**Kick-off memo: bow roller for small freshwater boats**

Owners of small boats with a 12 V anchor winch still lean over the bow to bring the anchor aboard. We need an anchor bow roller that lets the winch stow and launch a mushroom anchor with nobody forward.

**What it works with**
- Mushroom anchors of 9 to 18 kg, shank up to 50 mm across, eye up to 10 mm thick.
- A 4.8 mm braided rope, ending in a short chain up to 12 mm across. It arrives about level from the winch, which holds it when stopped.
- Four 5/16 in deck bolts. The owner drills the deck, so the pattern is ours.

**What it must do**
- Stow the anchor lying about level, and launch it when rope is paid out, with no power or controls of its own. It must then be ready for the next haul.
- Move steadily, without sudden jumps.
- Carry a hanging 18 kg anchor at 1.5 times its weight without permanent set.
- Stand a winch pull of 450 N, with the boat sheering up to 45 degrees off the rope.
- Hold the anchor for trailering by something other than the rope.

**Limits**
- The front reaches at least 230 mm ahead of the front deck bolts, to keep the anchor off the hull.
- No more than 420 mm long, 190 mm wide and 2.2 kg.
- Fresh water, outdoors all season, no greasing.

**Business**
- 12,000 a year, at a works cost under 20 dollars. That is tight, so count every operation.
- We are a pressed-metal and small-hardware maker. Assembly is by hand with simple jigs, and no step may need more than 50 N of push. Long pieces don't fit our deburring drum.

The designer's answer:

**Getting the eye past the roller**

The difficult moment comes when the anchor's eye reaches the bow. With a fixed roller, the rope then pulls the eye level against the roller's face while the shank still hangs straight down. The pull has almost no lever to tip the anchor, so it jams. A sliding tray could carry it in, but it needs rails and a long stroke inside 420 mm.

I choose a swinging arm with a small rope roller at its tip. The eye stops at the tip, and more pull swings the arm up and back. With 132.5 mm between its pins, the arm draws the eye about 240 mm aft by 135 degrees of swing. The shank rolls over a second, larger roller fixed at the nose. A hinged U-shaped lower guide gathers the shank from below and tips up with it.

The arm must stay down while the anchor is merely being raised. A level rope and a hanging rope pull equally on the tip, so their resultant points 45 degrees down and aft. An arm lower than 45 degrees is pressed onto its stop; a steeper one folds. At 50 degrees, 178 N would turn it back with 178 x 132.5 x (sin 50 - cos 50) = 2.9 N m. I set it at 32 degrees.

**The overhanging frame**

The hanging rope is about 215 mm ahead of the front bolts, so 1.5 x 178 = 267 N gives 57 N m there. A flat 2.5 mm strip 91 mm wide has a section modulus of only 95 mm³ and would bend at once. A channel of the same sheet has walls 34 mm high at those bolts. The walls alone give 980 mm³ and 59 MPa, and the stress stays under 70 MPa as they taper aft. Mild DC01 yields at 140 MPa or more. The walls also carry the pins that the arm and the lower guide turn on.

The channel is 91 mm wide at the nose and spreads to 166 mm at the tail, for bolts 141 mm apart. The bolt rows are 107 mm apart, with 8.73 mm holes. A 3.3 mm high Y-shaped rib is pressed into the floor. Its two arms also lie under the small roller's flanges when the arm is fully back, so the rib is the far stop.

Cost decides the material. Stainless sheet would outlast coated steel, but there is well over a kilogram of sheet here and the water is fresh. I use DC01 with an electrocoat, put on after all cutting and forming. The frame is too long for the deburring drum, and a raw edge cuts hands, so its rim is brushed smooth ahead of coating, which adds an operation. At 12,000 a year, blanking and forming dies pay for themselves, and no piece needs welding.

**Arm, guides and rollers**

The arm is an inverted channel of 2 mm sheet, 85 mm wide at the pivot and 61 mm at the fork. Its cheeks rest on a stop pin 50 mm along from the pivot. The 267 N load presses there with 267 x 112.4 / 50 = 600 N. Bending at the stop is about 55 MPa on the cheeks alone.

The lower guide is a 2 mm strap bent into a U, 80 mm wide inside. It leaves 55 mm between its nose and the large roller's waist. Its heels rest on the floor's front edge, and after 87 degrees its tails stand on the floor. Its lip flares outward, so the shank meets no sharp edge.

A rope can jump off a roller when the boat pitches. A small stirrup, the upper guide, therefore swings on the tip axle and bridges the groove. It leaves 18.5 mm for rope and chain. It is 3 mm thick, because the winch can wedge the anchor's shackle under it.

Both rollers are moulded in PA6 and run directly on their axles. The large one sees 267 / (9.5 x 78) = 0.36 MPa in its bore. The small one sees 450 x √2 = 636 N over 48 mm of hub, or 2.1 MPa. Neither needs a bush or grease. They are cored from both ends to walls of about 3 mm. The waist needs side slides in the mould.

At rest the arm's fork dips between the large roller's flanges. The groove starts 3 mm below the rim, which leaves 3.1 mm under the fork, so the arm lands on its stop pin and not on plastic.

**Two springs**

The arm spring returns the arm and pushes the anchor out. It must also resist the rope's snatch as the arm passes upright, which I estimate at 2.5 N m, still to be tested. With 3.5 mm wire, a 17 mm mean diameter, 20.3 turns and 60 degrees of preload, it gives 1.5 N m at rest, 2.9 upright and 5.0 fully back. That last figure means 1,180 MPa in the wire, or 1,400 with the coil's curvature. Music wire this thick sets at about 1,440 MPa, so the margin is thin: its fatigue life must be worked out and its set tested before release. A 3 mm wire at the same 5 N m would see 1,880 MPa.

The guide spring is 1.8 mm wire, giving 0.3 to 0.65 N m. It sits loose round the hub in one hollow end of the large roller, so it takes no extra width.

**Pins and bought parts**

The arm's pivot and its stop are the same 6.35 mm pin. Both lie ahead of the flare, where the walls are parallel. The large axle is 9.53 mm, and a shorter 6.35 mm axle carries the tip. All are cold formed from C10C wire with rolled grooves and zinc plated. Turning them would waste bar and machine time that the cost target can't carry. Standard E-rings hold them, with about 0.9 mm of end play.

I buy the E-rings, a four-link stainless chain, its 1/4 in screw and lock nut, and a 1/4 in bow shackle with a 12.7 mm jaw. The chain screws to either wall and holds the anchor for trailering.

**Putting it together**

1. The small roller goes into the upper guide, and both go into the fork with the tip axle and its two E-rings.
2. The guide spring slips over the large roller's hub. Both drop into the lower guide, and the group is pressed between the walls and pinned.
3. The stop pin goes in.
4. The arm spring is hooked to the arm, and both are pressed down at the pivot until the hinge pin passes. The stop, 50 mm ahead, pushes back with 1.5 / 0.05 = 30 N, and the floor under the end of the spring's foot, 57 mm aft, with about 26 N. Together that takes about 55 N, which is over the 50 N limit, so the jig has a 2:1 hand lever over the pivot and the hand pushes 55 / 2 = 28 N.
5. The other E-rings, the chain and the shackle follow.

**Check against the brief**

- Anchor and rope sizes: met, with 55 mm for a 50 mm shank, 18.5 mm for a 12 mm chain and a 12.7 mm jaw for a 10 mm eye.
- Stow, launch and return by rope alone: to be tested over the range of anchors. The springs return the arm and guide to their stops.
- Steady movement: missed in part. I expect an 18 kg anchor with a shank of about 205 mm or less to snatch the arm back. It should still stow, and the arm should return when the rope slackens. Before release the arm needs a sealed rotary damper outside the wall, driven by a pivot pin that turns with the arm, its torque to be worked out and tried with short 18 kg anchors; it adds a bought part, takes a different pin from the stop's and slows the return.
- Hanging load at 1.5 times: met by calculation. The highest stress is in the tip axle, about 130 MPa with both rope legs counted, and C10C yields at about 180 MPa even as rolled.
- 450 N pull: to be tested. The tip axle reaches about 220 MPa, so its wire must be ordered cold drawn, which yields at about 300 MPa. A hard pull on a long anchor could open the upper guide; the pull that does so must be worked out, and the strip stiffened if 450 N is enough.
- Sheering: to be tested, with 450 x sin 45 = 318 N sideways on the nose walls. At the axle, 29 mm above the floor, that is 9.2 N m. The bending of the walls' feet and of the arm must be worked out first, and either stiffened if it yields.
- Trailering hold: the chain does this without the rope, but its hold on rough roads is to be tested.
- Reach: met, 257 mm against at least 230. Length: met, 372 mm of 420. Width: met, 170 mm of 190, over the chain screw's head. Mass: to be checked with the damper; about 1.9 kg by estimate without it, which leaves it 0.3 kg.
- Fresh water without greasing: to be tested over a season.
- 50 N push: met at the arm's pivot, with 28 N on the jig's lever; snapping on the E-rings is to be tested. Works cost: not costed; every piece and operation, and the damper, must be priced against the 20 dollars before release.

Some weak spots remain. If the arm is let go from fully back with no rope, the spring puts about 3.2 N m x 2.5 rad = 8 J into it, and it can dent at the stop pin. The blow could also break a finger, so the damper must slow this return too. From about 110 degrees of swing the arm's back rubs the spring's foot, which marks the coat, so the back must be notched clear of it. A rope leading forward can lift the lower guide against the small roller; a firmer guide spring or a catch has to be worked out. The deck bolts are centred 10 mm from the walls, so their washers go under the deck.

The model that follows doesn't have the damper yet.

design.py (build123d, millimetres) builds the pieces and their assembly, and ends with product, the parts list, where each made piece names the folder of its shop programs. Its other words: bodies: what moves as one, the first standing still; joints: a tree, each at 0 in the pose drawn; after: joints that move first; holds_by: the pair that keeps a setting, or hand, or load; flexible: thin and springy; stops: copies that meet at the end of a range; springs: their two ends; order: each copy with the way it comes from, and how far; show: about six seconds of the product at work; stands: false if it is held, hung or bolted down; mounted: what a wall, door or bench holds; comes_out: pulls right out; slack: loose by nature, but captive; in_place: wound, tied or threaded where it sits; carries: the load of its use; yearly: how many are made in a year; spec: the ratings, loads, sizes and flows of such a product.

FILE: design.py
"""Anchor davit with a sprung lifting arm. x runs aft from the large axle; heights count from the chassis's underside."""
from math import acos, asin, atan2, ceil, cos, degrees, hypot, radians, sin, sqrt, tan

from build123d import *


# Sheet and running fits
CHASSIS_T, SHEET_T = 2.5, 2.0
SIDE_PLAY, STOP_PLAY = 0.5, 0.1  # STOP_PLAY: room for the coat on each face of a stop
PIN_D, AXLE_D = 6.35, 9.525  # 1/4 in and 3/8 in pins
PIN_HOLE, AXLE_HOLE = 6.6, 9.8
SMALL_RING, LARGE_RING = (5, 11, 0.7), (8, 16, 1)  # E-rings DIN 6799, sizes 5 and 8: groove, outside, thickness
RING_MOUTH, RING_FLARE = 0.6, 18  # the mouth's width, as a share of the ring's, and its lead-in angle
GROOVE_PLAY, GROOVE_UNDER = 0.1, 0.03  # the grooves are wider and smaller by this, and are DIN 6799 once plated
END_PLAY, PIN_LAND, PIN_CHAMFER = 0.35, 1.9, 0.5
PIN_PILOT = 0.15  # the ends are thinner by this, so that the grooves can be rolled to depth

# Chassis; widths are from the centre line to the outside
NOSE_W, TAIL_W = 45.5, 83
NOSE_X, FLARE_X, WIDE_X, TAIL_X = -11.5, 102, 178, 297
NOTCH_X, NOTCH_W, NOTCH_R = 16, 38, 3  # the floor is cut back to clear the large roller
FLARE_R, CHASSIS_BEND = 20, 3
WALL_TOP = [(NOSE_X, 49.5), (120, 42), (222, 28), (TAIL_X, 6.5)]
CHEEK_Z, CHEEK_TOP_R, CHEEK_FOOT_R, TOP_R, TAIL_R = 5, 16, 21, 150, 3
AXLE_Z = 31.5
PIVOT_X, PIVOT_Z = 93, 20.5
DECK_HOLE, DECK_HOLES = 8.73, [(182, 70.5), (289, 70.5)]  # 11/32 in, for 5/16-18 deck bolts
SPARE_HOLE, SPARE_HOLES = 6.75, [(195, 33), (246.5, 62)]  # 17/64 in
CHAIN_X, CHAIN_Z = 197.5, 17.5
RIB_W, RIB_H, RIB_SLOPE, RIB_BLEND = 20, 3.3, 25, 7
RIB_FORK_X, RIB_ARM, RIB_SPREAD, RIB_FLANK_R = 135, 149, 13, 70  # a Y-shaped rib, pressed up from below; its arms meet in a crease
RIB_FRONT_X = 35  # the rib's stem runs on under the arm

# Lifting arm
ARM_L, ARM_ANGLE = 132.5, 32
ARM_STOWED = 135  # the rope draws the arm back until the anchor is seated
ARM_W, FORK_W = NOSE_W - CHASSIS_T - SIDE_PLAY, 30.5
ARM_R, ARM_BACK, ARM_BEND = 10, 12.5, 2.5  # eye radius; height of the back above the pins
BACK_L, JOGGLE, JOGGLE_R = 104.5, (41, 73), 35
STOP_AT = 50  # the stop pin, along the arm

# Lower guide
GUIDE_PLAY = 1  # a side, for what its legs spring back
GUIDE_W, GUIDE_NOSE, GUIDE_DROOP = NOSE_W - CHASSIS_T - GUIDE_PLAY, 74, 3
GUIDE_TOP, GUIDE_FALL_X, GUIDE_NOSE_TOP = 20, -12, 3
LIP_Z, LIP_R, LIP_ANGLE, LIP_FLAT = -29, 3, 55, 1.5
HEEL_X = 9.5  # at rest the heels bear on the floor's front edge
GUIDE_TAIL_X, GUIDE_TAIL_R = 30, 3  # tipped up, the tails stand on the floor
TAIL_SLOPE = 55  # the edge from tail to heel

# Upper guide
STIRRUP_T = 3  # it bears the anchor's shackle, which the winch wedges under its arch
STIRRUP_W, STIRRUP_B, STIRRUP_BEND = FORK_W - SHEET_T - SIDE_PLAY, 16, 2
STIRRUP_L, STIRRUP_HEEL, STIRRUP_CORNER = 29, 8.5, 3
CROWN_FLAT, CROWN_R, ARCH_ANGLE, ARCH_FLAT = 8, 12, 40, 4  # arch that passes the rope's chain
EAR_AT, EAR_OFFSET, EAR_W, EAR_H = 8.7, 7.5, 7, 5.2
EAR_BEND, EAR_RELIEF = 2, 3  # a relief notch on each side of an ear

# Rollers: flange radius, half length, rim, step from the rim down to the groove, waist radius, hub radius, hub half length, rib height, bore. Each runs on its axle
ROLLER_WALL, ROLLER_RIB, ROLLER_EDGE, DRAFT = 3, 3.2, 0.8, 0.55
HUB_PLAY = 1  # nylon swells when it is wet
LARGE_STEP, STEP_DRAFT = 3, 3  # the arm's fork rests between the large roller's flanges, clear of its groove
SMALL_ROLLER = (25, 23.5, 4, 0, 14, 6.5, STIRRUP_W - STIRRUP_T - HUB_PLAY, 23.5, 6.8)
LARGE_HUB = 7.5
LARGE_ROLLER = (31.75, 36, 3, LARGE_STEP, 17, LARGE_HUB, GUIDE_W - SHEET_T - HUB_PLAY, 20, 10)  # its low ribs leave room for the guide spring

# Torsion springs of music wire: wire, mean coil radius, pitch, whole turns, slope of the leg that stands on the floor
ARM_SPRING = (3.5, 8.5, 3.7, 20, 85)
GUIDE_SPRING = (1.8, 10.5, 2.2, 7, 24)  # 0.3 to 0.65 N m; loose round the hub in the large roller's far hollow, clear of the anchor's load
ARM_PRELOAD, GUIDE_PRELOAD = 60, 75  # degrees
FOOT_R, ARM_FOOT, GUIDE_FOOT = 7, 55, 16
HOOK_R, HOOK_L = 4, 6  # the arm spring's hook
CRANK_AT, CRANK_R, CRANK_ANGLE = 6, 4, 60  # the guide spring's floor leg is cranked out of the hollow
REACH_SLOPE, REACH_L, CATCH_R, CATCH_L = 43, 32.7, 2.3, 6  # its other leg is hooked over the guide's top edge
COIL_SHIFT = 3  # the arm spring's hook draws its coil aft on the pin
COIL_PLAY = 0.3  # between the guide spring's coil and the hub

# Safety chain, its 1/4-20 x 5/8 in screw and thin lock nut, and the bow shackle
LINK_WIRE, LINK_L, LINK_W, LINK_LEAN = 4, 40, 16, 9  # DIN 763, 4 x 32
LINK_AT = 11.5  # the clamped link's middle, from the screw
SCREW_D, SCREW_L, SCREW_PITCH = 6.35, 15.9, 1.27
HEAD_D, HEAD_H, CROSS_L, CROSS_W = 12.4, 4.4, 6.5, 1.2  # pan head
NUT_AF, NUT_HEX, NUT_H = 11.1, 3.7, 5.5
SHACKLE_D, JAW, BOW_R, BOW_TAPER, NECK_R, NECK_L = 6.35, 12.7, 13, 20, 8, 7
EYE_D, EYE_W, SHACKLE_PITCH = 12.5, SHACKLE_D, 1.27
EYE_Y = (JAW + EYE_W) / 2
COLLAR_D, COLLAR_L, GRIP_D, GRIP_T, GRIP_AT, GRIP_HOLE = 9.5, 2.5, 9, 4.8, 6, 3

# How the pieces that turn freely stand
SMALL_ROLLER_TURN, LARGE_ROLLER_TURN = -27, 55
AXLE_MOUTH, STOP_MOUTH, PIVOT_MOUTH, TIP_MOUTH = 90, -45, 130, -100  # the ways that the E-rings open, from +x toward +z
# Where the loose links and the shackle lie: place, then heading, dip and roll
LOOSE_LINKS = [((206, 67.5, 26.5), (-83, 32, -6)), ((205.5, 39, 14), (-93, 13, 50)), ((208.5, 8.8, 13), (-78.5, 2, 119))]
SHACKLE_LIES = ((230, -25.5, 10.3), (-29.5, 2, 7.5))

# Places on the chassis
ARM_AT = Pos(PIVOT_X, 0, PIVOT_Z) * Rot(0, ARM_ANGLE, 0)
TIP_AT, STOP_PIN_AT = ARM_AT * Pos(-ARM_L, 0, 0), ARM_AT * Pos(-STOP_AT, 0, -ARM_R - PIN_D / 2 - STOP_PLAY)
GUIDE_AT = Pos(0, 0, AXLE_Z) * Rot(0, -GUIDE_DROOP, 0)
FLOOR_X = HEEL_X / cos(radians(GUIDE_DROOP)) + AXLE_Z * tan(radians(GUIDE_DROOP)) + STOP_PLAY
ARM_SPRING_AT = Pos((ARM_AT * Pos(COIL_SHIFT, 0, 0)).position)
SCREW_AT = Pos(CHAIN_X, TAIL_W, CHAIN_Z) * Rot(0, LINK_LEAN, 0)
DECK = Pos(0, 0, 6.4)  # the lower guide's lip hangs this far below the deck
STIRRUP_FALL = degrees(acos((ARM_R + STOP_PLAY) / hypot(EAR_AT, EAR_OFFSET)) + atan2(EAR_AT, EAR_OFFSET))
# Fully back, the small roller lies on the rib; fully up, the lower guide's tails stand on the floor where its bends begin
ARM_SWING = 180 - ARM_ANGLE - degrees(asin((CHASSIS_T + RIB_H + STOP_PLAY + SMALL_ROLLER[0] - PIVOT_Z) / ARM_L))
TAIL_CORNER = Vector(GUIDE_TAIL_X - GUIDE_TAIL_R, GUIDE_TOP - GUIDE_TAIL_R)
TAIL_SEAT = CHASSIS_T + CHASSIS_BEND - sqrt(CHASSIS_BEND ** 2 - (CHASSIS_BEND - GUIDE_PLAY) ** 2) + STOP_PLAY
GUIDE_SWING = GUIDE_DROOP + degrees(atan2(TAIL_CORNER.Y, TAIL_CORNER.X) + asin((AXLE_Z - TAIL_SEAT - GUIDE_TAIL_R) / TAIL_CORNER.length))
WALL_HOLES = [(0, AXLE_Z, AXLE_HOLE), (STOP_PIN_AT.position.X, STOP_PIN_AT.position.Z, PIN_HOLE), (PIVOT_X, PIVOT_Z, PIN_HOLE), (CHAIN_X, CHAIN_Z, PIN_HOLE)]
FLOOR_HOLES = [(x, side * y, d) for d, holes in ((DECK_HOLE, DECK_HOLES), (SPARE_HOLE, SPARE_HOLES)) for x, y in holes for side in (1, -1)]
OVERRUN = 20  # forms run on past the trimmed edges


def corners(sketch, *xs):
    return [v for v in sketch.vertices() if any(abs(v.X - x) < 1e-3 for x in xs)]


def level(part, z):
    return part.edges().filter_by(lambda e: abs((e @ 0).Z - z) < 1e-3 and abs((e @ 1).Z - z) < 1e-3)


def flared_plan(stations, radius, inset):
    """A symmetric plan through four (x, half width), with blended corners, moved in by inset."""
    with BuildSketch() as plan:
        Polygon(*[(x, -w) for x, w in stations], *stations[::-1], align=None)
        fillet(corners(plan, stations[1][0], stations[2][0]), radius)
        if inset:
            offset(amount=-inset, kind=Kind.INTERSECTION)
    return plan.sketch


def chassis_form(inset):
    """The room within the chassis's outer face (inset 0) or inner face (inset CHASSIS_T)."""
    stations = [(NOSE_X - OVERRUN, NOSE_W), (FLARE_X, NOSE_W), (WIDE_X, TAIL_W), (TAIL_X + OVERRUN, TAIL_W)]
    width = RIB_W - 2 * (CHASSIS_T - inset) * tan(radians(RIB_SLOPE / 2))
    with BuildSketch(Plane.XY.offset(inset)) as rib:
        with Locations((RIB_FORK_X, 0)):
            for length, angle in ((RIB_ARM, RIB_SPREAD), (RIB_FORK_X - RIB_FRONT_X, 180)):
                SlotCenterPoint((length / 2, 0), (length, 0), width, rotation=angle)
        fillet(corners(rib, RIB_FORK_X - width / 2 * tan(radians(RIB_SPREAD / 2))), RIB_FLANK_R + (RIB_W - width) / 2)
    with BuildPart() as form:
        with BuildSketch(Plane.XY.offset(inset)):
            add(flared_plan(stations, FLARE_R, inset))
        extrude(amount=WALL_TOP[0][1] + OVERRUN - inset)
        fillet(level(form, inset).filter_by(Axis.Y, reverse=True), CHASSIS_BEND + CHASSIS_T - inset)
        extrude(rib.sketch, RIB_H, taper=90 - RIB_SLOPE, mode=Mode.SUBTRACT)
        fillet(level(form, inset + RIB_H), RIB_BLEND - CHASSIS_T + inset)
        fillet(form.faces().sort_by(Axis.Z)[0].inner_wires()[0].edges(), RIB_BLEND - inset)
        split(bisect_by=Plane.XZ, keep=Keep.BOTTOM)
        mirror(about=Plane.XZ)
    return form.part


def make_chassis():
    with BuildPart() as chassis:
        add(chassis_form(0))
        add(chassis_form(CHASSIS_T), mode=Mode.SUBTRACT)
        with BuildSketch(Plane.XZ) as side:
            with BuildLine():
                ThreePointArc(*WALL_TOP[:3])
                Polyline(*WALL_TOP[2:], (TAIL_X, -1), (FLOOR_X, -1), (FLOOR_X, CHEEK_Z), (NOSE_X, CHEEK_Z), WALL_TOP[0])
            make_face()
            fillet(corners(side, WALL_TOP[2][0]), TOP_R)
            fillet(max(corners(side, TAIL_X), key=lambda v: v.Y), TAIL_R)
            fillet(max(corners(side, NOSE_X), key=lambda v: v.Y), CHEEK_TOP_R)
            fillet(min(corners(side, NOSE_X), key=lambda v: v.Y), CHEEK_FOOT_R)
            for x, z, d in WALL_HOLES:
                with Locations((x, z)):
                    Circle(d / 2, mode=Mode.SUBTRACT)
        extrude(amount=TAIL_W + 1, both=True, mode=Mode.INTERSECT)
        with BuildSketch():
            RectangleRounded(2 * NOTCH_X, 2 * NOTCH_W, NOTCH_R)
        extrude(amount=CHASSIS_T, mode=Mode.SUBTRACT)
        for x, y, d in FLOOR_HOLES:
            with Locations((x, y)):
                Cylinder(d / 2, 4 * CHASSIS_T, mode=Mode.SUBTRACT)
    return chassis.part


def arm_form(inset):
    """The room within the arm's outer face (inset 0) or inner face (inset SHEET_T)."""
    stations = [(-ARM_L - ARM_R - OVERRUN, FORK_W), (-JOGGLE[1], FORK_W), (-JOGGLE[0], ARM_W), (ARM_R + OVERRUN, ARM_W)]
    with BuildPart() as form:
        with BuildSketch(Plane.XY.offset(-ARM_R - OVERRUN)):
            add(flared_plan(stations, JOGGLE_R, inset))
        extrude(amount=OVERRUN + ARM_R + ARM_BACK - inset)
        fillet(level(form, ARM_BACK - inset).filter_by(Axis.Y, reverse=True), ARM_BEND + SHEET_T - inset)
    return form.part


def make_arm():
    with BuildPart() as arm:
        add(arm_form(0))
        add(arm_form(SHEET_T), mode=Mode.SUBTRACT)
        with BuildSketch(Plane.XZ):
            SlotCenterPoint((-ARM_L / 2, 0), (0, 0), 2 * ARM_R)
            Rectangle(BACK_L, ARM_BACK + 1, align=(Align.MAX, Align.MIN))
            with Locations((0, 0), (-ARM_L, 0)):
                Circle(PIN_HOLE / 2, mode=Mode.SUBTRACT)
        extrude(amount=ARM_W + 1, both=True, mode=Mode.INTERSECT)
        # The back is cut away between the fork's cheeks and between the pivot's eyes
        for x, width, end in ((-BACK_L, FORK_W, Align.MAX), (0, ARM_W, Align.MIN)):
            with Locations((x, 0)):
                Box(ARM_L, 2 * (width - SHEET_T), 4 * ARM_BACK, align=(end, Align.CENTER, Align.CENTER), mode=Mode.SUBTRACT)
    return arm.part


def guide_sweep(section):
    """A section of the lower guide's wall (y, z), run round the nose and along both legs."""
    centre = GUIDE_W - GUIDE_NOSE
    with BuildPart() as form:
        with BuildSketch(Plane.YZ.offset(centre)) as start:
            add(section)
        revolve(axis=Axis((centre, 0, 0), (0, 0, 1)), revolution_arc=180)
        for leg in (start.sketch, start.sketch.mirror(Plane.XZ)):
            extrude(leg, GUIDE_TAIL_X + OVERRUN - centre, dir=(1, 0, 0))
    return form.part


def guide_line(inset):
    """The wall's section, inset from its outer face: down the wall, round the flare and along the lip."""
    with BuildLine() as line:
        wall = Line((GUIDE_W - inset, GUIDE_TOP + OVERRUN), (GUIDE_W - inset, LIP_Z))
        flare = JernArc(wall @ 1, wall % 1, LIP_R + inset, LIP_ANGLE)
        PolarLine(flare @ 1, LIP_FLAT, direction=flare % 1)
    return line.wire()


def make_lower_guide():
    tail = TAIL_CORNER.X + GUIDE_TAIL_R / tan(radians(TAIL_SLOPE / 2))
    knee = GUIDE_TOP - (tail - HEEL_X) * tan(radians(TAIL_SLOPE))
    front, bottom = -GUIDE_NOSE - OVERRUN / 4, LIP_Z - OVERRUN
    with BuildSketch() as section:
        trace(guide_line(SHEET_T / 2), SHEET_T)
    with BuildPart() as guide:
        add(guide_sweep(section.sketch))
        with BuildSketch(Plane.XZ) as side:
            with BuildLine():
                TangentArc((GUIDE_FALL_X, GUIDE_TOP), (-GUIDE_NOSE, GUIDE_NOSE_TOP), tangent=(-1, 0))
                Polyline((-GUIDE_NOSE, GUIDE_NOSE_TOP), (front, GUIDE_NOSE_TOP), (front, bottom), (HEEL_X, bottom),
                         (HEEL_X, knee), (tail, GUIDE_TOP), (GUIDE_FALL_X, GUIDE_TOP))
            make_face()
            fillet(corners(side, HEEL_X, tail), GUIDE_TAIL_R)
            Circle(AXLE_HOLE / 2, mode=Mode.SUBTRACT)
        extrude(amount=GUIDE_W + OVERRUN, both=True, mode=Mode.INTERSECT)
    return guide.part


ARCH_RADII = CROWN_R + STIRRUP_BEND + STIRRUP_T
ARCH_H = ARCH_RADII * (1 - cos(radians(ARCH_ANGLE))) + ARCH_FLAT * sin(radians(ARCH_ANGLE))
SHOULDER = STIRRUP_W - STIRRUP_BEND - STIRRUP_T - CROWN_FLAT / 2 - ARCH_RADII * sin(radians(ARCH_ANGLE)) - ARCH_FLAT * cos(radians(ARCH_ANGLE))
STIRRUP_LEG = STIRRUP_L - STIRRUP_BEND - STIRRUP_T + STIRRUP_HEEL
# From the crown outward: inside radius, angle, the flat that follows
STIRRUP_BENDS = [(CROWN_R, ARCH_ANGLE, ARCH_FLAT), (STIRRUP_BEND, -ARCH_ANGLE, SHOULDER), (STIRRUP_BEND, 90, STIRRUP_LEG)]


def make_upper_guide():
    with BuildPart() as stirrup:
        with BuildSketch():
            with BuildLine():
                run = PolarLine((STIRRUP_T / 2 - STIRRUP_L - ARCH_H, 0), CROWN_FLAT / 2, 90)
                for radius, angle, flat in STIRRUP_BENDS:
                    bend = JernArc(run @ 1, run % 1, radius + STIRRUP_T / 2, -angle)
                    run = PolarLine(bend @ 1, flat, direction=bend % 1)
            trace(line_width=STIRRUP_T)
        extrude(amount=STIRRUP_B / 2)
        fillet(stirrup.edges().filter_by(Axis.Y).group_by(Axis.X)[-1].sort_by(Axis.Z)[-1], STIRRUP_CORNER)
        # An ear on each edge, turned outward, stops the swing on the fork
        root = EAR_OFFSET - EAR_BEND
        with Locations((-EAR_AT - EAR_W / 2, STIRRUP_W, root)):
            Box(EAR_W + 2 * EAR_RELIEF, 2 * STIRRUP_T, STIRRUP_B, align=(Align.CENTER, Align.CENTER, Align.MIN), mode=Mode.SUBTRACT)
        with BuildSketch(Plane.YZ.offset(-EAR_AT)):
            with BuildLine():
                bend = JernArc((STIRRUP_W - STIRRUP_T / 2, root), (0, 1), EAR_BEND + STIRRUP_T / 2, -90)
                PolarLine(bend @ 1, EAR_H - EAR_BEND, 0)
            trace(line_width=STIRRUP_T)
        extrude(amount=-EAR_W)
        mirror(about=Plane.XY)
        mirror(about=Plane.XZ)
        Cylinder(PIN_HOLE / 2, 2 * FORK_W, rotation=(90, 0, 0), mode=Mode.SUBTRACT)
    return stirrup.part


def roller_pocket(flange, half, rim, step, waist, hub, hub_half, rib):
    """The hollow in one end of a roller: it follows the waist down to a middle web, between four ribs."""
    slope, web, top = tan(radians(DRAFT)), ROLLER_WALL / 2, hub_half + 1
    depth = flange - step - waist
    groove = ((half - rim) ** 2 + depth ** 2) / (2 * depth)
    centre, inner, mouth = waist + groove, groove + ROLLER_WALL, flange - rim
    knee = sqrt(inner ** 2 - (centre - mouth) ** 2)
    with BuildPart() as pocket:
        with BuildSketch(Plane.XZ) as section:
            with BuildLine():
                floor = (centre - sqrt(inner ** 2 - web ** 2), web)
                RadiusArc(floor, (mouth, knee), inner)
                Polyline((mouth, knee), (mouth + (top - knee) * slope, top), (hub, top), (hub + (top - web) * slope, web), floor)
            make_face()
            fillet(section.vertices().group_by(Axis.Y)[0], ROLLER_EDGE)
        revolve(axis=Axis.Z)
        for plane in (Plane.XZ, Plane.YZ):
            with BuildSketch(plane):
                Trapezoid(ROLLER_RIB, rib, 90 - DRAFT, align=(Align.CENTER, Align.MIN))
            extrude(amount=flange, both=True, mode=Mode.SUBTRACT)
    return pocket.part


def roller(flange, half, rim, step, waist, hub, hub_half, rib, bore):
    """A waisted spool about z, cored from both ends."""
    pocket = roller_pocket(flange, half, rim, step, waist, hub, hub_half, rib)
    lean = step * tan(radians(STEP_DRAFT))
    with BuildPart() as spool:
        with BuildSketch(Plane.XZ) as section:
            with BuildLine():
                end = Polyline((bore / 2, 0), (bore / 2, hub_half), (hub + 1, hub_half), (hub + 1, half), (flange, half), (flange, half - rim + lean))
                if step:
                    Line(end @ 1, (flange - step, half - rim))
                mirror(about=Plane.XZ)
                ThreePointArc((flange - step, half - rim), (waist, 0), (flange - step, rim - half))
            make_face()
            fillet(corners(section, flange), ROLLER_EDGE)
        revolve(axis=Axis.Z)
        add([pocket, pocket.mirror(Plane.XY)], mode=Mode.SUBTRACT)
    return spool.part


def make_small_roller():
    return roller(*SMALL_ROLLER)


def make_large_roller():
    return roller(*LARGE_ROLLER)


def groove_at(ring, half_span):
    """The flanks of an E-ring's groove, from the pin's middle."""
    return half_span + END_PLAY, half_span + END_PLAY + ring[2] + GROOVE_PLAY


def grooved_pin(d, ring, half_span):
    """A pin along z, with an E-ring groove just outside each of the two walls that it passes."""
    inner, outer = groove_at(ring, half_span)
    with BuildPart() as pin:
        Cylinder((d - PIN_PILOT) / 2, 2 * (outer + PIN_LAND))
        chamfer(pin.edges().filter_by(GeomType.CIRCLE), PIN_CHAMFER)
        Cylinder(d / 2, 2 * inner)
        with BuildSketch(Plane.XY.offset(inner), Plane.XY.offset(-outer)):
            Circle(d)
            Circle((ring[0] - GROOVE_UNDER) / 2, mode=Mode.SUBTRACT)
        extrude(amount=outer - inner, mode=Mode.SUBTRACT)
    return pin.part


def make_large_axle():
    return grooved_pin(AXLE_D, LARGE_RING, NOSE_W)


def make_hinge_pin():
    return grooved_pin(PIN_D, SMALL_RING, NOSE_W)


def make_small_axle():
    return grooved_pin(PIN_D, SMALL_RING, FORK_W)


def e_ring(groove, outside, thick):
    """Three lugs grip the groove; the mouth opens toward +x."""
    with BuildSketch() as reliefs:
        Circle(0.35 * outside)
        Rectangle(outside, 0.2 * outside, mode=Mode.SUBTRACT)
        Rectangle(outside, outside, align=(Align.MIN, Align.CENTER), mode=Mode.SUBTRACT)
    with BuildPart() as ring:
        with BuildSketch():
            Circle(outside / 2)
            Circle(groove / 2, mode=Mode.SUBTRACT)
            add(reliefs, mode=Mode.SUBTRACT)
            Trapezoid(RING_MOUTH * outside, outside / 2, 90 - RING_FLARE, rotation=90, align=(Align.CENTER, Align.MAX), mode=Mode.SUBTRACT)
        extrude(amount=thick)
    return ring.part


def make_small_e_ring():
    return e_ring(*SMALL_RING)


def make_large_e_ring():
    return e_ring(*LARGE_RING)

def floor_leg(spring, height):
    """Length of the leg, in the side view, between the coil and the foot that lies on the floor."""
    wire, radius, _, _, slope = spring
    drop = height - CHASSIS_T - wire / 2 - radius * cos(radians(slope)) - FOOT_R * (1 - cos(radians(slope)))
    return drop / sin(radians(slope))


def wound(spring, end):
    """Degrees of coil up to the angle end, which counts about +y from the coil's underside."""
    return 360 * spring[3] + end - spring[4]

def coil_ends(spring, end):
    """The wire's section at both ends of the coil: x points to the coil's axis, z along the wire, out of the coil."""
    _, radius, pitch, _, slope = spring
    half = pitch * wound(spring, end) / 720
    first, last = (Pos(0, y, 0) * Rot(0, angle, 0) * Pos(0, 0, -radius) * Rot(0, -90, 0) for y, angle in ((-half, slope), (half, end)))
    return first * Rot(180, 0, 0), last


def bent(at, moves):
    """A wire's line. A move is a straight length, or a bend: radius, angle, and its side in degrees from the section's x."""
    edges = []
    for move in moves:
        start = Plane(at)
        if isinstance(move, tuple):
            radius, angle, side = move
            centre = Rot(0, 0, side) * Pos(radius, 0, 0)
            at = at * centre * Rot(0, angle, 0) * centre.inverse()
            edges.append(Edge.make_tangent_arc(start.origin, start.z_dir, at.position))
        else:
            at = at * Pos(0, 0, move)
            edges.append(Edge.make_line(start.origin, at.position))
    return Wire(edges)


def spring_legs(spring, leg, end, tail):
    """The floor leg, and the tail at the coil's other end, each from the coil outward."""
    first, last = coil_ends(spring, end)
    return bent(first, leg), bent(last, tail)


def torsion_spring(spring, leg, end, tail):
    """A right-hand coil about y, with a leg down to the floor and a tail."""
    wire, radius, pitch = spring[:3]
    first, last = map(Plane, coil_ends(spring, end))
    length = 2 * last.origin.Y
    coil = Wire([Plane((0, first.origin.Y + n * pitch, 0), -first.x_dir, (0, 1, 0)) * Edge.make_helix(pitch, min(pitch, length - n * pitch), radius)
                 for n in range(ceil(length / pitch))])
    foot, hook = spring_legs(spring, leg, end, tail)
    with BuildPart() as part:
        for plane, path in ((first, foot), (first, coil), (last, hook)):
            with BuildSketch(plane):
                Circle(wire / 2)
            sweep(path=path, is_frenet=path is coil)
    return part.part


# The rear edge of the arm's back bears in the throat of the arm spring's hook, whose end stands clear of the back and only keeps it there.
THROAT = Vector(COIL_SHIFT + sqrt((HOOK_R - ARM_SPRING[0] / 2) ** 2 - (SHEET_T / 2) ** 2), ARM_BACK - SHEET_T / 2)
SHANK_L = sqrt(THROAT.length ** 2 - (ARM_SPRING[1] + HOOK_R) ** 2)
SHANK_SLOPE = round(degrees(atan2(THROAT.X, THROAT.Y) + asin(SHANK_L / THROAT.length)), 1)
ARM_WINDING = (ARM_SPRING, [floor_leg(ARM_SPRING, ARM_SPRING_AT.position.Z), (FOOT_R, ARM_SPRING[4], 0), ARM_FOOT],
               180 + ARM_ANGLE - SHANK_SLOPE, [SHANK_L, (HOOK_R, 180 - SHANK_SLOPE, 180), HOOK_L])
# Both legs of the guide spring leave between the roller's rim and the guide's far wall; they lift the coil against the hub
COIL_L = GUIDE_SPRING[2] * wound(GUIDE_SPRING, REACH_SLOPE) / 360
GUIDE_SPRING_AT = Pos(0, GUIDE_W - SHEET_T / 2 - CATCH_R - COIL_L / 2, AXLE_Z + GUIDE_SPRING[1] - GUIDE_SPRING[0] / 2 - LARGE_HUB - COIL_PLAY)
CRANK_L = (COIL_L - 2 * CRANK_R * (1 - cos(radians(CRANK_ANGLE)))) / sin(radians(CRANK_ANGLE))
SHIN_L = floor_leg(GUIDE_SPRING, GUIDE_SPRING_AT.position.Z) - CRANK_AT - 2 * CRANK_R * sin(radians(CRANK_ANGLE)) - CRANK_L * cos(radians(CRANK_ANGLE))
GUIDE_WINDING = (GUIDE_SPRING, [CRANK_AT, (CRANK_R, CRANK_ANGLE, -90), CRANK_L, (CRANK_R, CRANK_ANGLE, 90), SHIN_L, (FOOT_R, GUIDE_SPRING[4], 0), GUIDE_FOOT],
                 REACH_SLOPE, [REACH_L, (CATCH_R, 180, 90), CATCH_L])


def make_arm_spring():
    return torsion_spring(*ARM_WINDING)


def make_guide_spring():
    return torsion_spring(*GUIDE_WINDING)


def make_chain_link():
    with BuildPart() as link:
        with BuildSketch(Plane.YZ.offset((LINK_L - LINK_W) / 2)) as wire:
            with Locations(((LINK_W - LINK_WIRE) / 2, 0)):
                Circle(LINK_WIRE / 2)
        revolve(axis=Axis(((LINK_L - LINK_W) / 2, 0, 0), (0, 0, -1)), revolution_arc=180)
        extrude(wire.sketch, LINK_W - LINK_L)
        add(link.part.rotate(Axis.Z, 180))
    return link.part


def make_chain_screw():
    with BuildPart() as screw:
        Cylinder(HEAD_D / 2, HEAD_H, align=(Align.CENTER, Align.CENTER, Align.MIN))
        fillet(level(screw, HEAD_H), 0.7 * HEAD_H)
        Cylinder(SCREW_D / 2, SCREW_L, align=(Align.CENTER, Align.CENTER, Align.MAX))
        chamfer(level(screw, -SCREW_L), SCREW_PITCH / 2)
        with BuildSketch(Plane.XY.offset(HEAD_H)):
            Rectangle(CROSS_L, CROSS_W)
            Rectangle(CROSS_W, CROSS_L)
        extrude(amount=-0.7 * HEAD_H, mode=Mode.SUBTRACT)
    return screw.part


def make_lock_nut():
    with BuildPart() as nut:
        with BuildSketch():
            RegularPolygon(NUT_AF / 2, 6, major_radius=False)
        extrude(amount=NUT_HEX)
        Cylinder(0.48 * NUT_AF, NUT_H, align=(Align.CENTER, Align.CENTER, Align.MIN))
        fillet(level(nut, NUT_H), (NUT_H - NUT_HEX) / 2)
        Cylinder(SCREW_D / 2, 2 * NUT_H, mode=Mode.SUBTRACT)
    return nut.part


def make_shackle_bow():
    """The pin's axis is y; the bow reaches toward -x."""
    taper = radians(BOW_TAPER)
    flank = (BOW_R * cos(taper) - EYE_Y - NECK_R * (1 - cos(taper))) / sin(taper)
    half = [(NECK_R, BOW_TAPER, 0), flank]
    start = Plane((0, EYE_Y, 0), (0, 1, 0), (-1, 0, 0)).location
    with BuildPart() as eye:
        Cylinder(EYE_D / 2, EYE_W)
        fillet(eye.edges().filter_by(GeomType.CIRCLE), EYE_W / 3)
    with BuildPart() as bow:
        with BuildSketch(start):
            Circle(SHACKLE_D / 2)
        sweep(path=bent(start, [NECK_L, *half, *[(BOW_R, 90 + BOW_TAPER, 180)] * 2, *half[::-1], NECK_L]))
        for side, hole in ((1, SHACKLE_D), (-1, SHACKLE_D + 0.3)):
            with Locations(Pos(0, side * EYE_Y, 0) * Rot(90, 0, 0)):
                add(eye)
                Cylinder(hole / 2, EYE_W, mode=Mode.SUBTRACT)
    return bow.part


def make_shackle_pin():
    """The collar bears on z = 0; the shank points to -z."""
    with BuildPart() as pin:
        Cylinder(COLLAR_D / 2, COLLAR_L, align=(Align.CENTER, Align.CENTER, Align.MIN))
        fillet(level(pin, COLLAR_L), COLLAR_L / 2)
        Cylinder(SHACKLE_D / 2, 2 * EYE_Y + EYE_W, align=(Align.CENTER, Align.CENTER, Align.MAX))
        with BuildPart() as grip:
            with Locations(Pos(0, 0, GRIP_AT) * Rot(0, 90, 0)):
                Cylinder(GRIP_D / 2, GRIP_T)
                fillet(grip.edges().filter_by(GeomType.CIRCLE), GRIP_T / 3)
                Cylinder(GRIP_HOLE / 2, GRIP_T, mode=Mode.SUBTRACT)
    return pin.part


def lying(place, angles):
    heading, dip, roll = angles
    return Pos(*place) * Rot(0, 0, heading) * Rot(0, dip, 0) * Rot(roll, 0, 0)


def rings(at, half_span, mouth):
    """The places of a pin's two E-rings, near one first."""
    return [Pos(at.position) * Rot(0, -mouth, 0) * Rot(turn, 0, 0) * Pos(0, 0, half_span + END_PLAY + GROOVE_PLAY / 2) for turn in (90, -90)]


def way(angle):
    """The direction in the side view, from +x toward +z."""
    return [round(cos(radians(angle)), 3), 0, round(sin(radians(angle)), 3)]


SHACKLE_AT = lying(*SHACKLE_LIES)

if __name__ == "__main__":
    across = Rot(90, 0, 0)
    hinge_pin, small_ring, large_ring, link = make_hinge_pin(), make_small_e_ring(), make_large_e_ring(), make_chain_link()
    assembly = Compound(children=[
        Location() * make_chassis(),  # Chassis-1
        ARM_AT * make_arm(),  # Lifting arm-1
        GUIDE_AT * make_lower_guide(),  # Lower guide-1
        TIP_AT * Rot(0, -STIRRUP_FALL, 0) * make_upper_guide(),  # Upper guide-1
        TIP_AT * Rot(0, SMALL_ROLLER_TURN, 0) * across * make_small_roller(),  # Small roller-1
        GUIDE_AT * Rot(0, LARGE_ROLLER_TURN, 0) * across * make_large_roller(),  # Large roller-1
        GUIDE_AT * across * make_large_axle(),  # Large axle-1
        *[at * across * hinge_pin for at in (STOP_PIN_AT, ARM_AT)],  # Hinge pin
        TIP_AT * across * make_small_axle(),  # Small axle-1
        *[at * large_ring for at in rings(GUIDE_AT, NOSE_W, AXLE_MOUTH)],  # Large E-ring
        *[at * small_ring for at in rings(STOP_PIN_AT, NOSE_W, STOP_MOUTH) + rings(ARM_AT, NOSE_W, PIVOT_MOUTH) + rings(TIP_AT, FORK_W, TIP_MOUTH)],  # Small E-ring
        ARM_SPRING_AT * make_arm_spring(),  # Arm spring-1
        GUIDE_SPRING_AT * make_guide_spring(),  # Guide spring-1
        SCREW_AT * Rot(-90, 0, 0) * make_chain_screw(),  # Chain screw-1
        SCREW_AT * Pos(0, -CHASSIS_T - LINK_WIRE, 0) * across * make_lock_nut(),  # Lock nut-1
        SCREW_AT * Pos(0, -CHASSIS_T - LINK_WIRE / 2, LINK_AT) * Rot(90, 0, 90) * link,  # Chain link-1
        *[lying(*pose) * link for pose in LOOSE_LINKS],  # Chain link
        SHACKLE_AT * make_shackle_bow(),  # Shackle bow-1
        SHACKLE_AT * Pos(0, -EYE_Y - EYE_W / 2, 0) * across * make_shackle_pin(),  # Shackle pin-1
    ]).move(DECK)

ACROSS = [0, 1, 0]
ANCHOR_WEIGHT, WINCH_PULL = 178, 450  # newtons: a 40 lb anchor, and the pull that stows it
BLACK = "#34363a paint"  # an electrocoat over phosphate
pivot, tip, axle = ((DECK * at).position for at in (ARM_AT, TIP_AT, GUIDE_AT))
arm_leg, arm_hook = ((DECK * ARM_SPRING_AT).position + line @ 1 for line in spring_legs(*ARM_WINDING))
guide_leg, guide_hook = ((DECK * GUIDE_SPRING_AT).position + line @ 1 for line in spring_legs(*GUIDE_WINDING))
# The chain hangs slack from its clamped link: each body and the place where it hooks into the one before
CHAIN = {f"link {n}": DECK * lying(*pose) * Pos(LINK_WIRE - LINK_L / 2, 0, 0) for n, pose in enumerate(LOOSE_LINKS, 2)}
CHAIN["shackle"] = DECK * lying(*LOOSE_LINKS[-1]) * Pos(LINK_L / 2 - LINK_W / 2, 0, 0)

product = {
    "name": "Anchor davit with sprung lifting arm",
    "yearly": 12000,
    "pieces": {
        "Chassis": {"folder": "chassis", "material": "steel DC01", "finish": BLACK},
        "Lifting arm": {"folder": "arm", "material": "steel DC01", "finish": BLACK},
        "Lower guide": {"folder": "lower_guide", "material": "steel DC01", "finish": BLACK},
        "Upper guide": {"folder": "upper_guide", "material": "steel DC01", "finish": BLACK},
        "Small roller": {"folder": "small_roller", "material": "PA6", "finish": "black plastic"},
        "Large roller": {"folder": "large_roller", "material": "PA6", "finish": "black plastic"},
        "Large axle": {"folder": "large_axle", "material": "cold-heading steel C10C", "finish": "zinc steel"},
        "Hinge pin": {"folder": "hinge_pin", "material": "cold-heading steel C10C", "finish": "zinc steel"},
        "Small axle": {"folder": "small_axle", "material": "cold-heading steel C10C", "finish": "zinc steel"},
        "Arm spring": {"folder": "arm_spring", "material": "spring steel", "finish": "zinc steel"},
        "Guide spring": {"folder": "guide_spring", "material": "spring steel", "finish": "zinc steel", "flexible": True},
        "Large E-ring": {"bought": "DIN6799 8", "material": "spring steel", "finish": "zinc steel"},
        "Small E-ring": {"bought": "DIN6799 5", "material": "spring steel", "finish": "zinc steel"},
        "Chain screw": {"bought": "pan head screw 1/4-20 x 5/8 in", "material": "steel", "finish": "zinc steel",
                        "threads": [{"male": True, "d": SCREW_D, "pitch": SCREW_PITCH, "from": [0, 0, 0], "to": [0, 0, -SCREW_L]}]},
        "Lock nut": {"bought": "thin nylon-insert lock nut 1/4-20", "material": "stainless steel 304", "finish": "stainless steel",
                     "threads": [{"male": False, "d": SCREW_D, "pitch": SCREW_PITCH, "from": [0, 0, 0], "to": [0, 0, NUT_H]}]},
        "Chain link": {"bought": "welded long-link chain DIN 763 4 x 32, four links", "material": "stainless steel 304", "finish": "stainless steel"},
        "Shackle bow": {"bought": "bow shackle 1/4 in with screw pin", "material": "stainless steel 316", "finish": "stainless steel",
                        "threads": [{"male": False, "d": SHACKLE_D, "pitch": SHACKLE_PITCH, "from": [0, EYE_Y - EYE_W / 2, 0], "to": [0, EYE_Y + EYE_W / 2, 0]}]},
        "Shackle pin": {"bought": "bow shackle 1/4 in with screw pin", "material": "stainless steel 316", "finish": "stainless steel",
                        "threads": [{"male": True, "d": SHACKLE_D, "pitch": SHACKLE_PITCH, "from": [0, 0, EYE_W / 2 - 2 * EYE_Y], "to": [0, 0, -2 * EYE_Y - EYE_W]}]},
    },
    "bodies": {  # pins and E-rings are free to turn in their holes, but stand with the piece that carries them
        "frame": ["Chassis-1"],
        "arm": ["Lifting arm-1", "Small axle-1", "Small E-ring-5", "Small E-ring-6"],
        "lower guide": ["Lower guide-1"],
        "upper guide": ["Upper guide-1"],
        "small roller": ["Small roller-1"],
        "large roller": ["Large roller-1"],
        **{f"link {n}": [f"Chain link-{n}"] for n in (2, 3, 4)},
        "shackle": ["Shackle bow-1"],
        "shackle pin": ["Shackle pin-1"],
    },
    "joints": [
        {"name": "lift", "type": "hinge", "on": "frame", "moves": "arm", "at": pivot, "axis": ACROSS, "range": [0, ARM_SWING], "holds_by": "load"},
        {"name": "tip up", "type": "hinge", "on": "frame", "moves": "lower guide", "at": axle, "axis": ACROSS, "range": [0, GUIDE_SWING], "after": {"lift": ARM_STOWED}, "holds_by": "load"},
        {"name": "keeper", "type": "hinge", "on": "arm", "moves": "upper guide", "at": tip, "axis": ACROSS, "range": [0, 2 * STIRRUP_FALL], "holds_by": "load"},
        {"name": "rope roll", "type": "hinge", "on": "arm", "moves": "small roller", "at": tip, "axis": ACROSS},
        {"name": "shank roll", "type": "hinge", "on": "frame", "moves": "large roller", "at": axle, "axis": ACROSS},
        *[{"name": f"{name} swing", "type": "ball", "on": on, "moves": name, "at": at.position, "axis": Plane(at).x_dir, "slack": True}
          for on, (name, at) in zip(["frame", *CHAIN], CHAIN.items())],
        {"name": "unshackle", "type": "screw", "on": "shackle", "moves": "shackle pin", "at": (DECK * SHACKLE_AT).position, "axis": -Plane(SHACKLE_AT).y_dir,
         "pitch": SHACKLE_PITCH, "range": [0, 360 * EYE_W / SHACKLE_PITCH], "comes_out": True},
    ],
    "stops": [  # Hinge pin-1 is the stop pin
        {"joint": "lift", "at": 0, "between": ["Lifting arm-1", "Hinge pin-1"]},
        {"joint": "lift", "at": ARM_SWING, "between": ["Small roller-1", "Chassis-1"]},
        {"joint": "tip up", "at": 0, "between": ["Lower guide-1", "Chassis-1"]},
        {"joint": "tip up", "at": GUIDE_SWING, "between": ["Lower guide-1", "Chassis-1"]},
        {"joint": "keeper", "at": 0, "between": ["Upper guide-1", "Lifting arm-1"]},
        {"joint": "keeper", "at": 2 * STIRRUP_FALL, "between": ["Upper guide-1", "Lifting arm-1"]},
    ],
    "springs": [
        {"copy": "Arm spring-1", "from": ["frame", arm_leg], "to": ["arm", arm_hook]},
        {"copy": "Guide spring-1", "from": ["frame", guide_leg], "to": ["lower guide", guide_hook]},
    ],
    "order": [  # pressing the guide and the arm home winds their springs; they are drawn wound
        {"put": ["Chassis-1"]},
        {"group": "guide", "steps": [
            {"group": "sprung roller", "steps": [{"put": ["Large roller-1"]}, {"put": ["Guide spring-1"], "from": [0, 1, 0], "travel": 25}]},
            {"put": ["Lower guide-1"]},
            {"put": ["@sprung roller"], "from": [0, 0, 1], "travel": 70}]},
        {"put": ["@guide"], "from": [-1, 0, 0], "travel": 70},
        {"put": ["Large axle-1", "Hinge pin-1"], "from": [0, -1, 0], "travel": 105},
        {"group": "lifter", "steps": [
            {"group": "head", "steps": [{"put": ["Upper guide-1"]}, {"put": ["Small roller-1"], "from": way(STIRRUP_FALL - ARM_ANGLE), "travel": 50}]},
            {"put": ["Lifting arm-1"]},
            {"put": ["@head"], "from": way(STIRRUP_FALL - ARM_ANGLE + 180), "travel": 50},
            {"put": ["Small axle-1"], "from": [0, -1, 0], "travel": 75},
            {"put": ["Small E-ring-5", "Small E-ring-6"], "from": way(TIP_MOUTH + 180), "travel": 12},
            {"put": ["Arm spring-1"], "from": way(-ARM_ANGLE), "travel": 30}]},
        {"put": ["@lifter"], "from": [0, 0, 1], "travel": 60},
        {"put": ["Hinge pin-2"], "from": [0, -1, 0], "travel": 105},
        {"put": ["Large E-ring-1", "Large E-ring-2"], "from": way(AXLE_MOUTH + 180), "travel": 15},
        {"put": ["Small E-ring-1", "Small E-ring-2"], "from": way(STOP_MOUTH + 180), "travel": 12},
        {"put": ["Small E-ring-3", "Small E-ring-4"], "from": way(PIVOT_MOUTH + 180), "travel": 12},
        {"group": "safety chain", "steps": [  # the chain is bought welded, in one length, and the bow is passed through its last link
            {"put": ["Shackle bow-1"]},
            *[{"put": [f"Chain link-{n}"], "in_place": "threaded"} for n in (4, 3, 2, 1)],
            {"put": ["Shackle pin-1"], "from": -Plane(SHACKLE_AT).y_dir, "travel": 25}]},
        {"put": ["@safety chain"], "from": [0, 0, 1], "travel": 50},
        {"put": ["Lock nut-1"], "from": [-1, 0, 0], "travel": 20},
        {"put": ["Chain screw-1"], "from": [0, 1, 0], "travel": 20},
    ],
    "show": [
        {"move": {"rope roll": 540, "keeper": 75}, "seconds": 1.2},
        {"move": {"lift": 70, "tip up": 20, "shank roll": 120}, "seconds": 1.2},
        {"move": {"lift": ARM_STOWED, "tip up": GUIDE_SWING, "shank roll": 300}, "seconds": 1.2},
        {"move": {"lift": 0, "tip up": 0, "shank roll": 0}, "seconds": 1.6},
        {"move": {"rope roll": 0, "keeper": 0}, "seconds": 1},
    ],
    "carries": [{"on": ["Small roller-1"], "newtons": ANCHOR_WEIGHT}],
    "spec": {"loads": [
        {"on": "Small roller-1", "newtons": ANCHOR_WEIGHT, "way": [0, 0, -1]},
        {"on": "Large roller-1", "newtons": 1.5 * ANCHOR_WEIGHT, "way": [0, 0, -1]},  # the stowed anchor's head overhangs this roller
        {"on": "Large axle-1", "newtons": WINCH_PULL * sin(radians(45)), "way": ACROSS}]},  # the boat sheers on its rope
    "stands": False,
    "mounted": ["Chassis-1"],
}
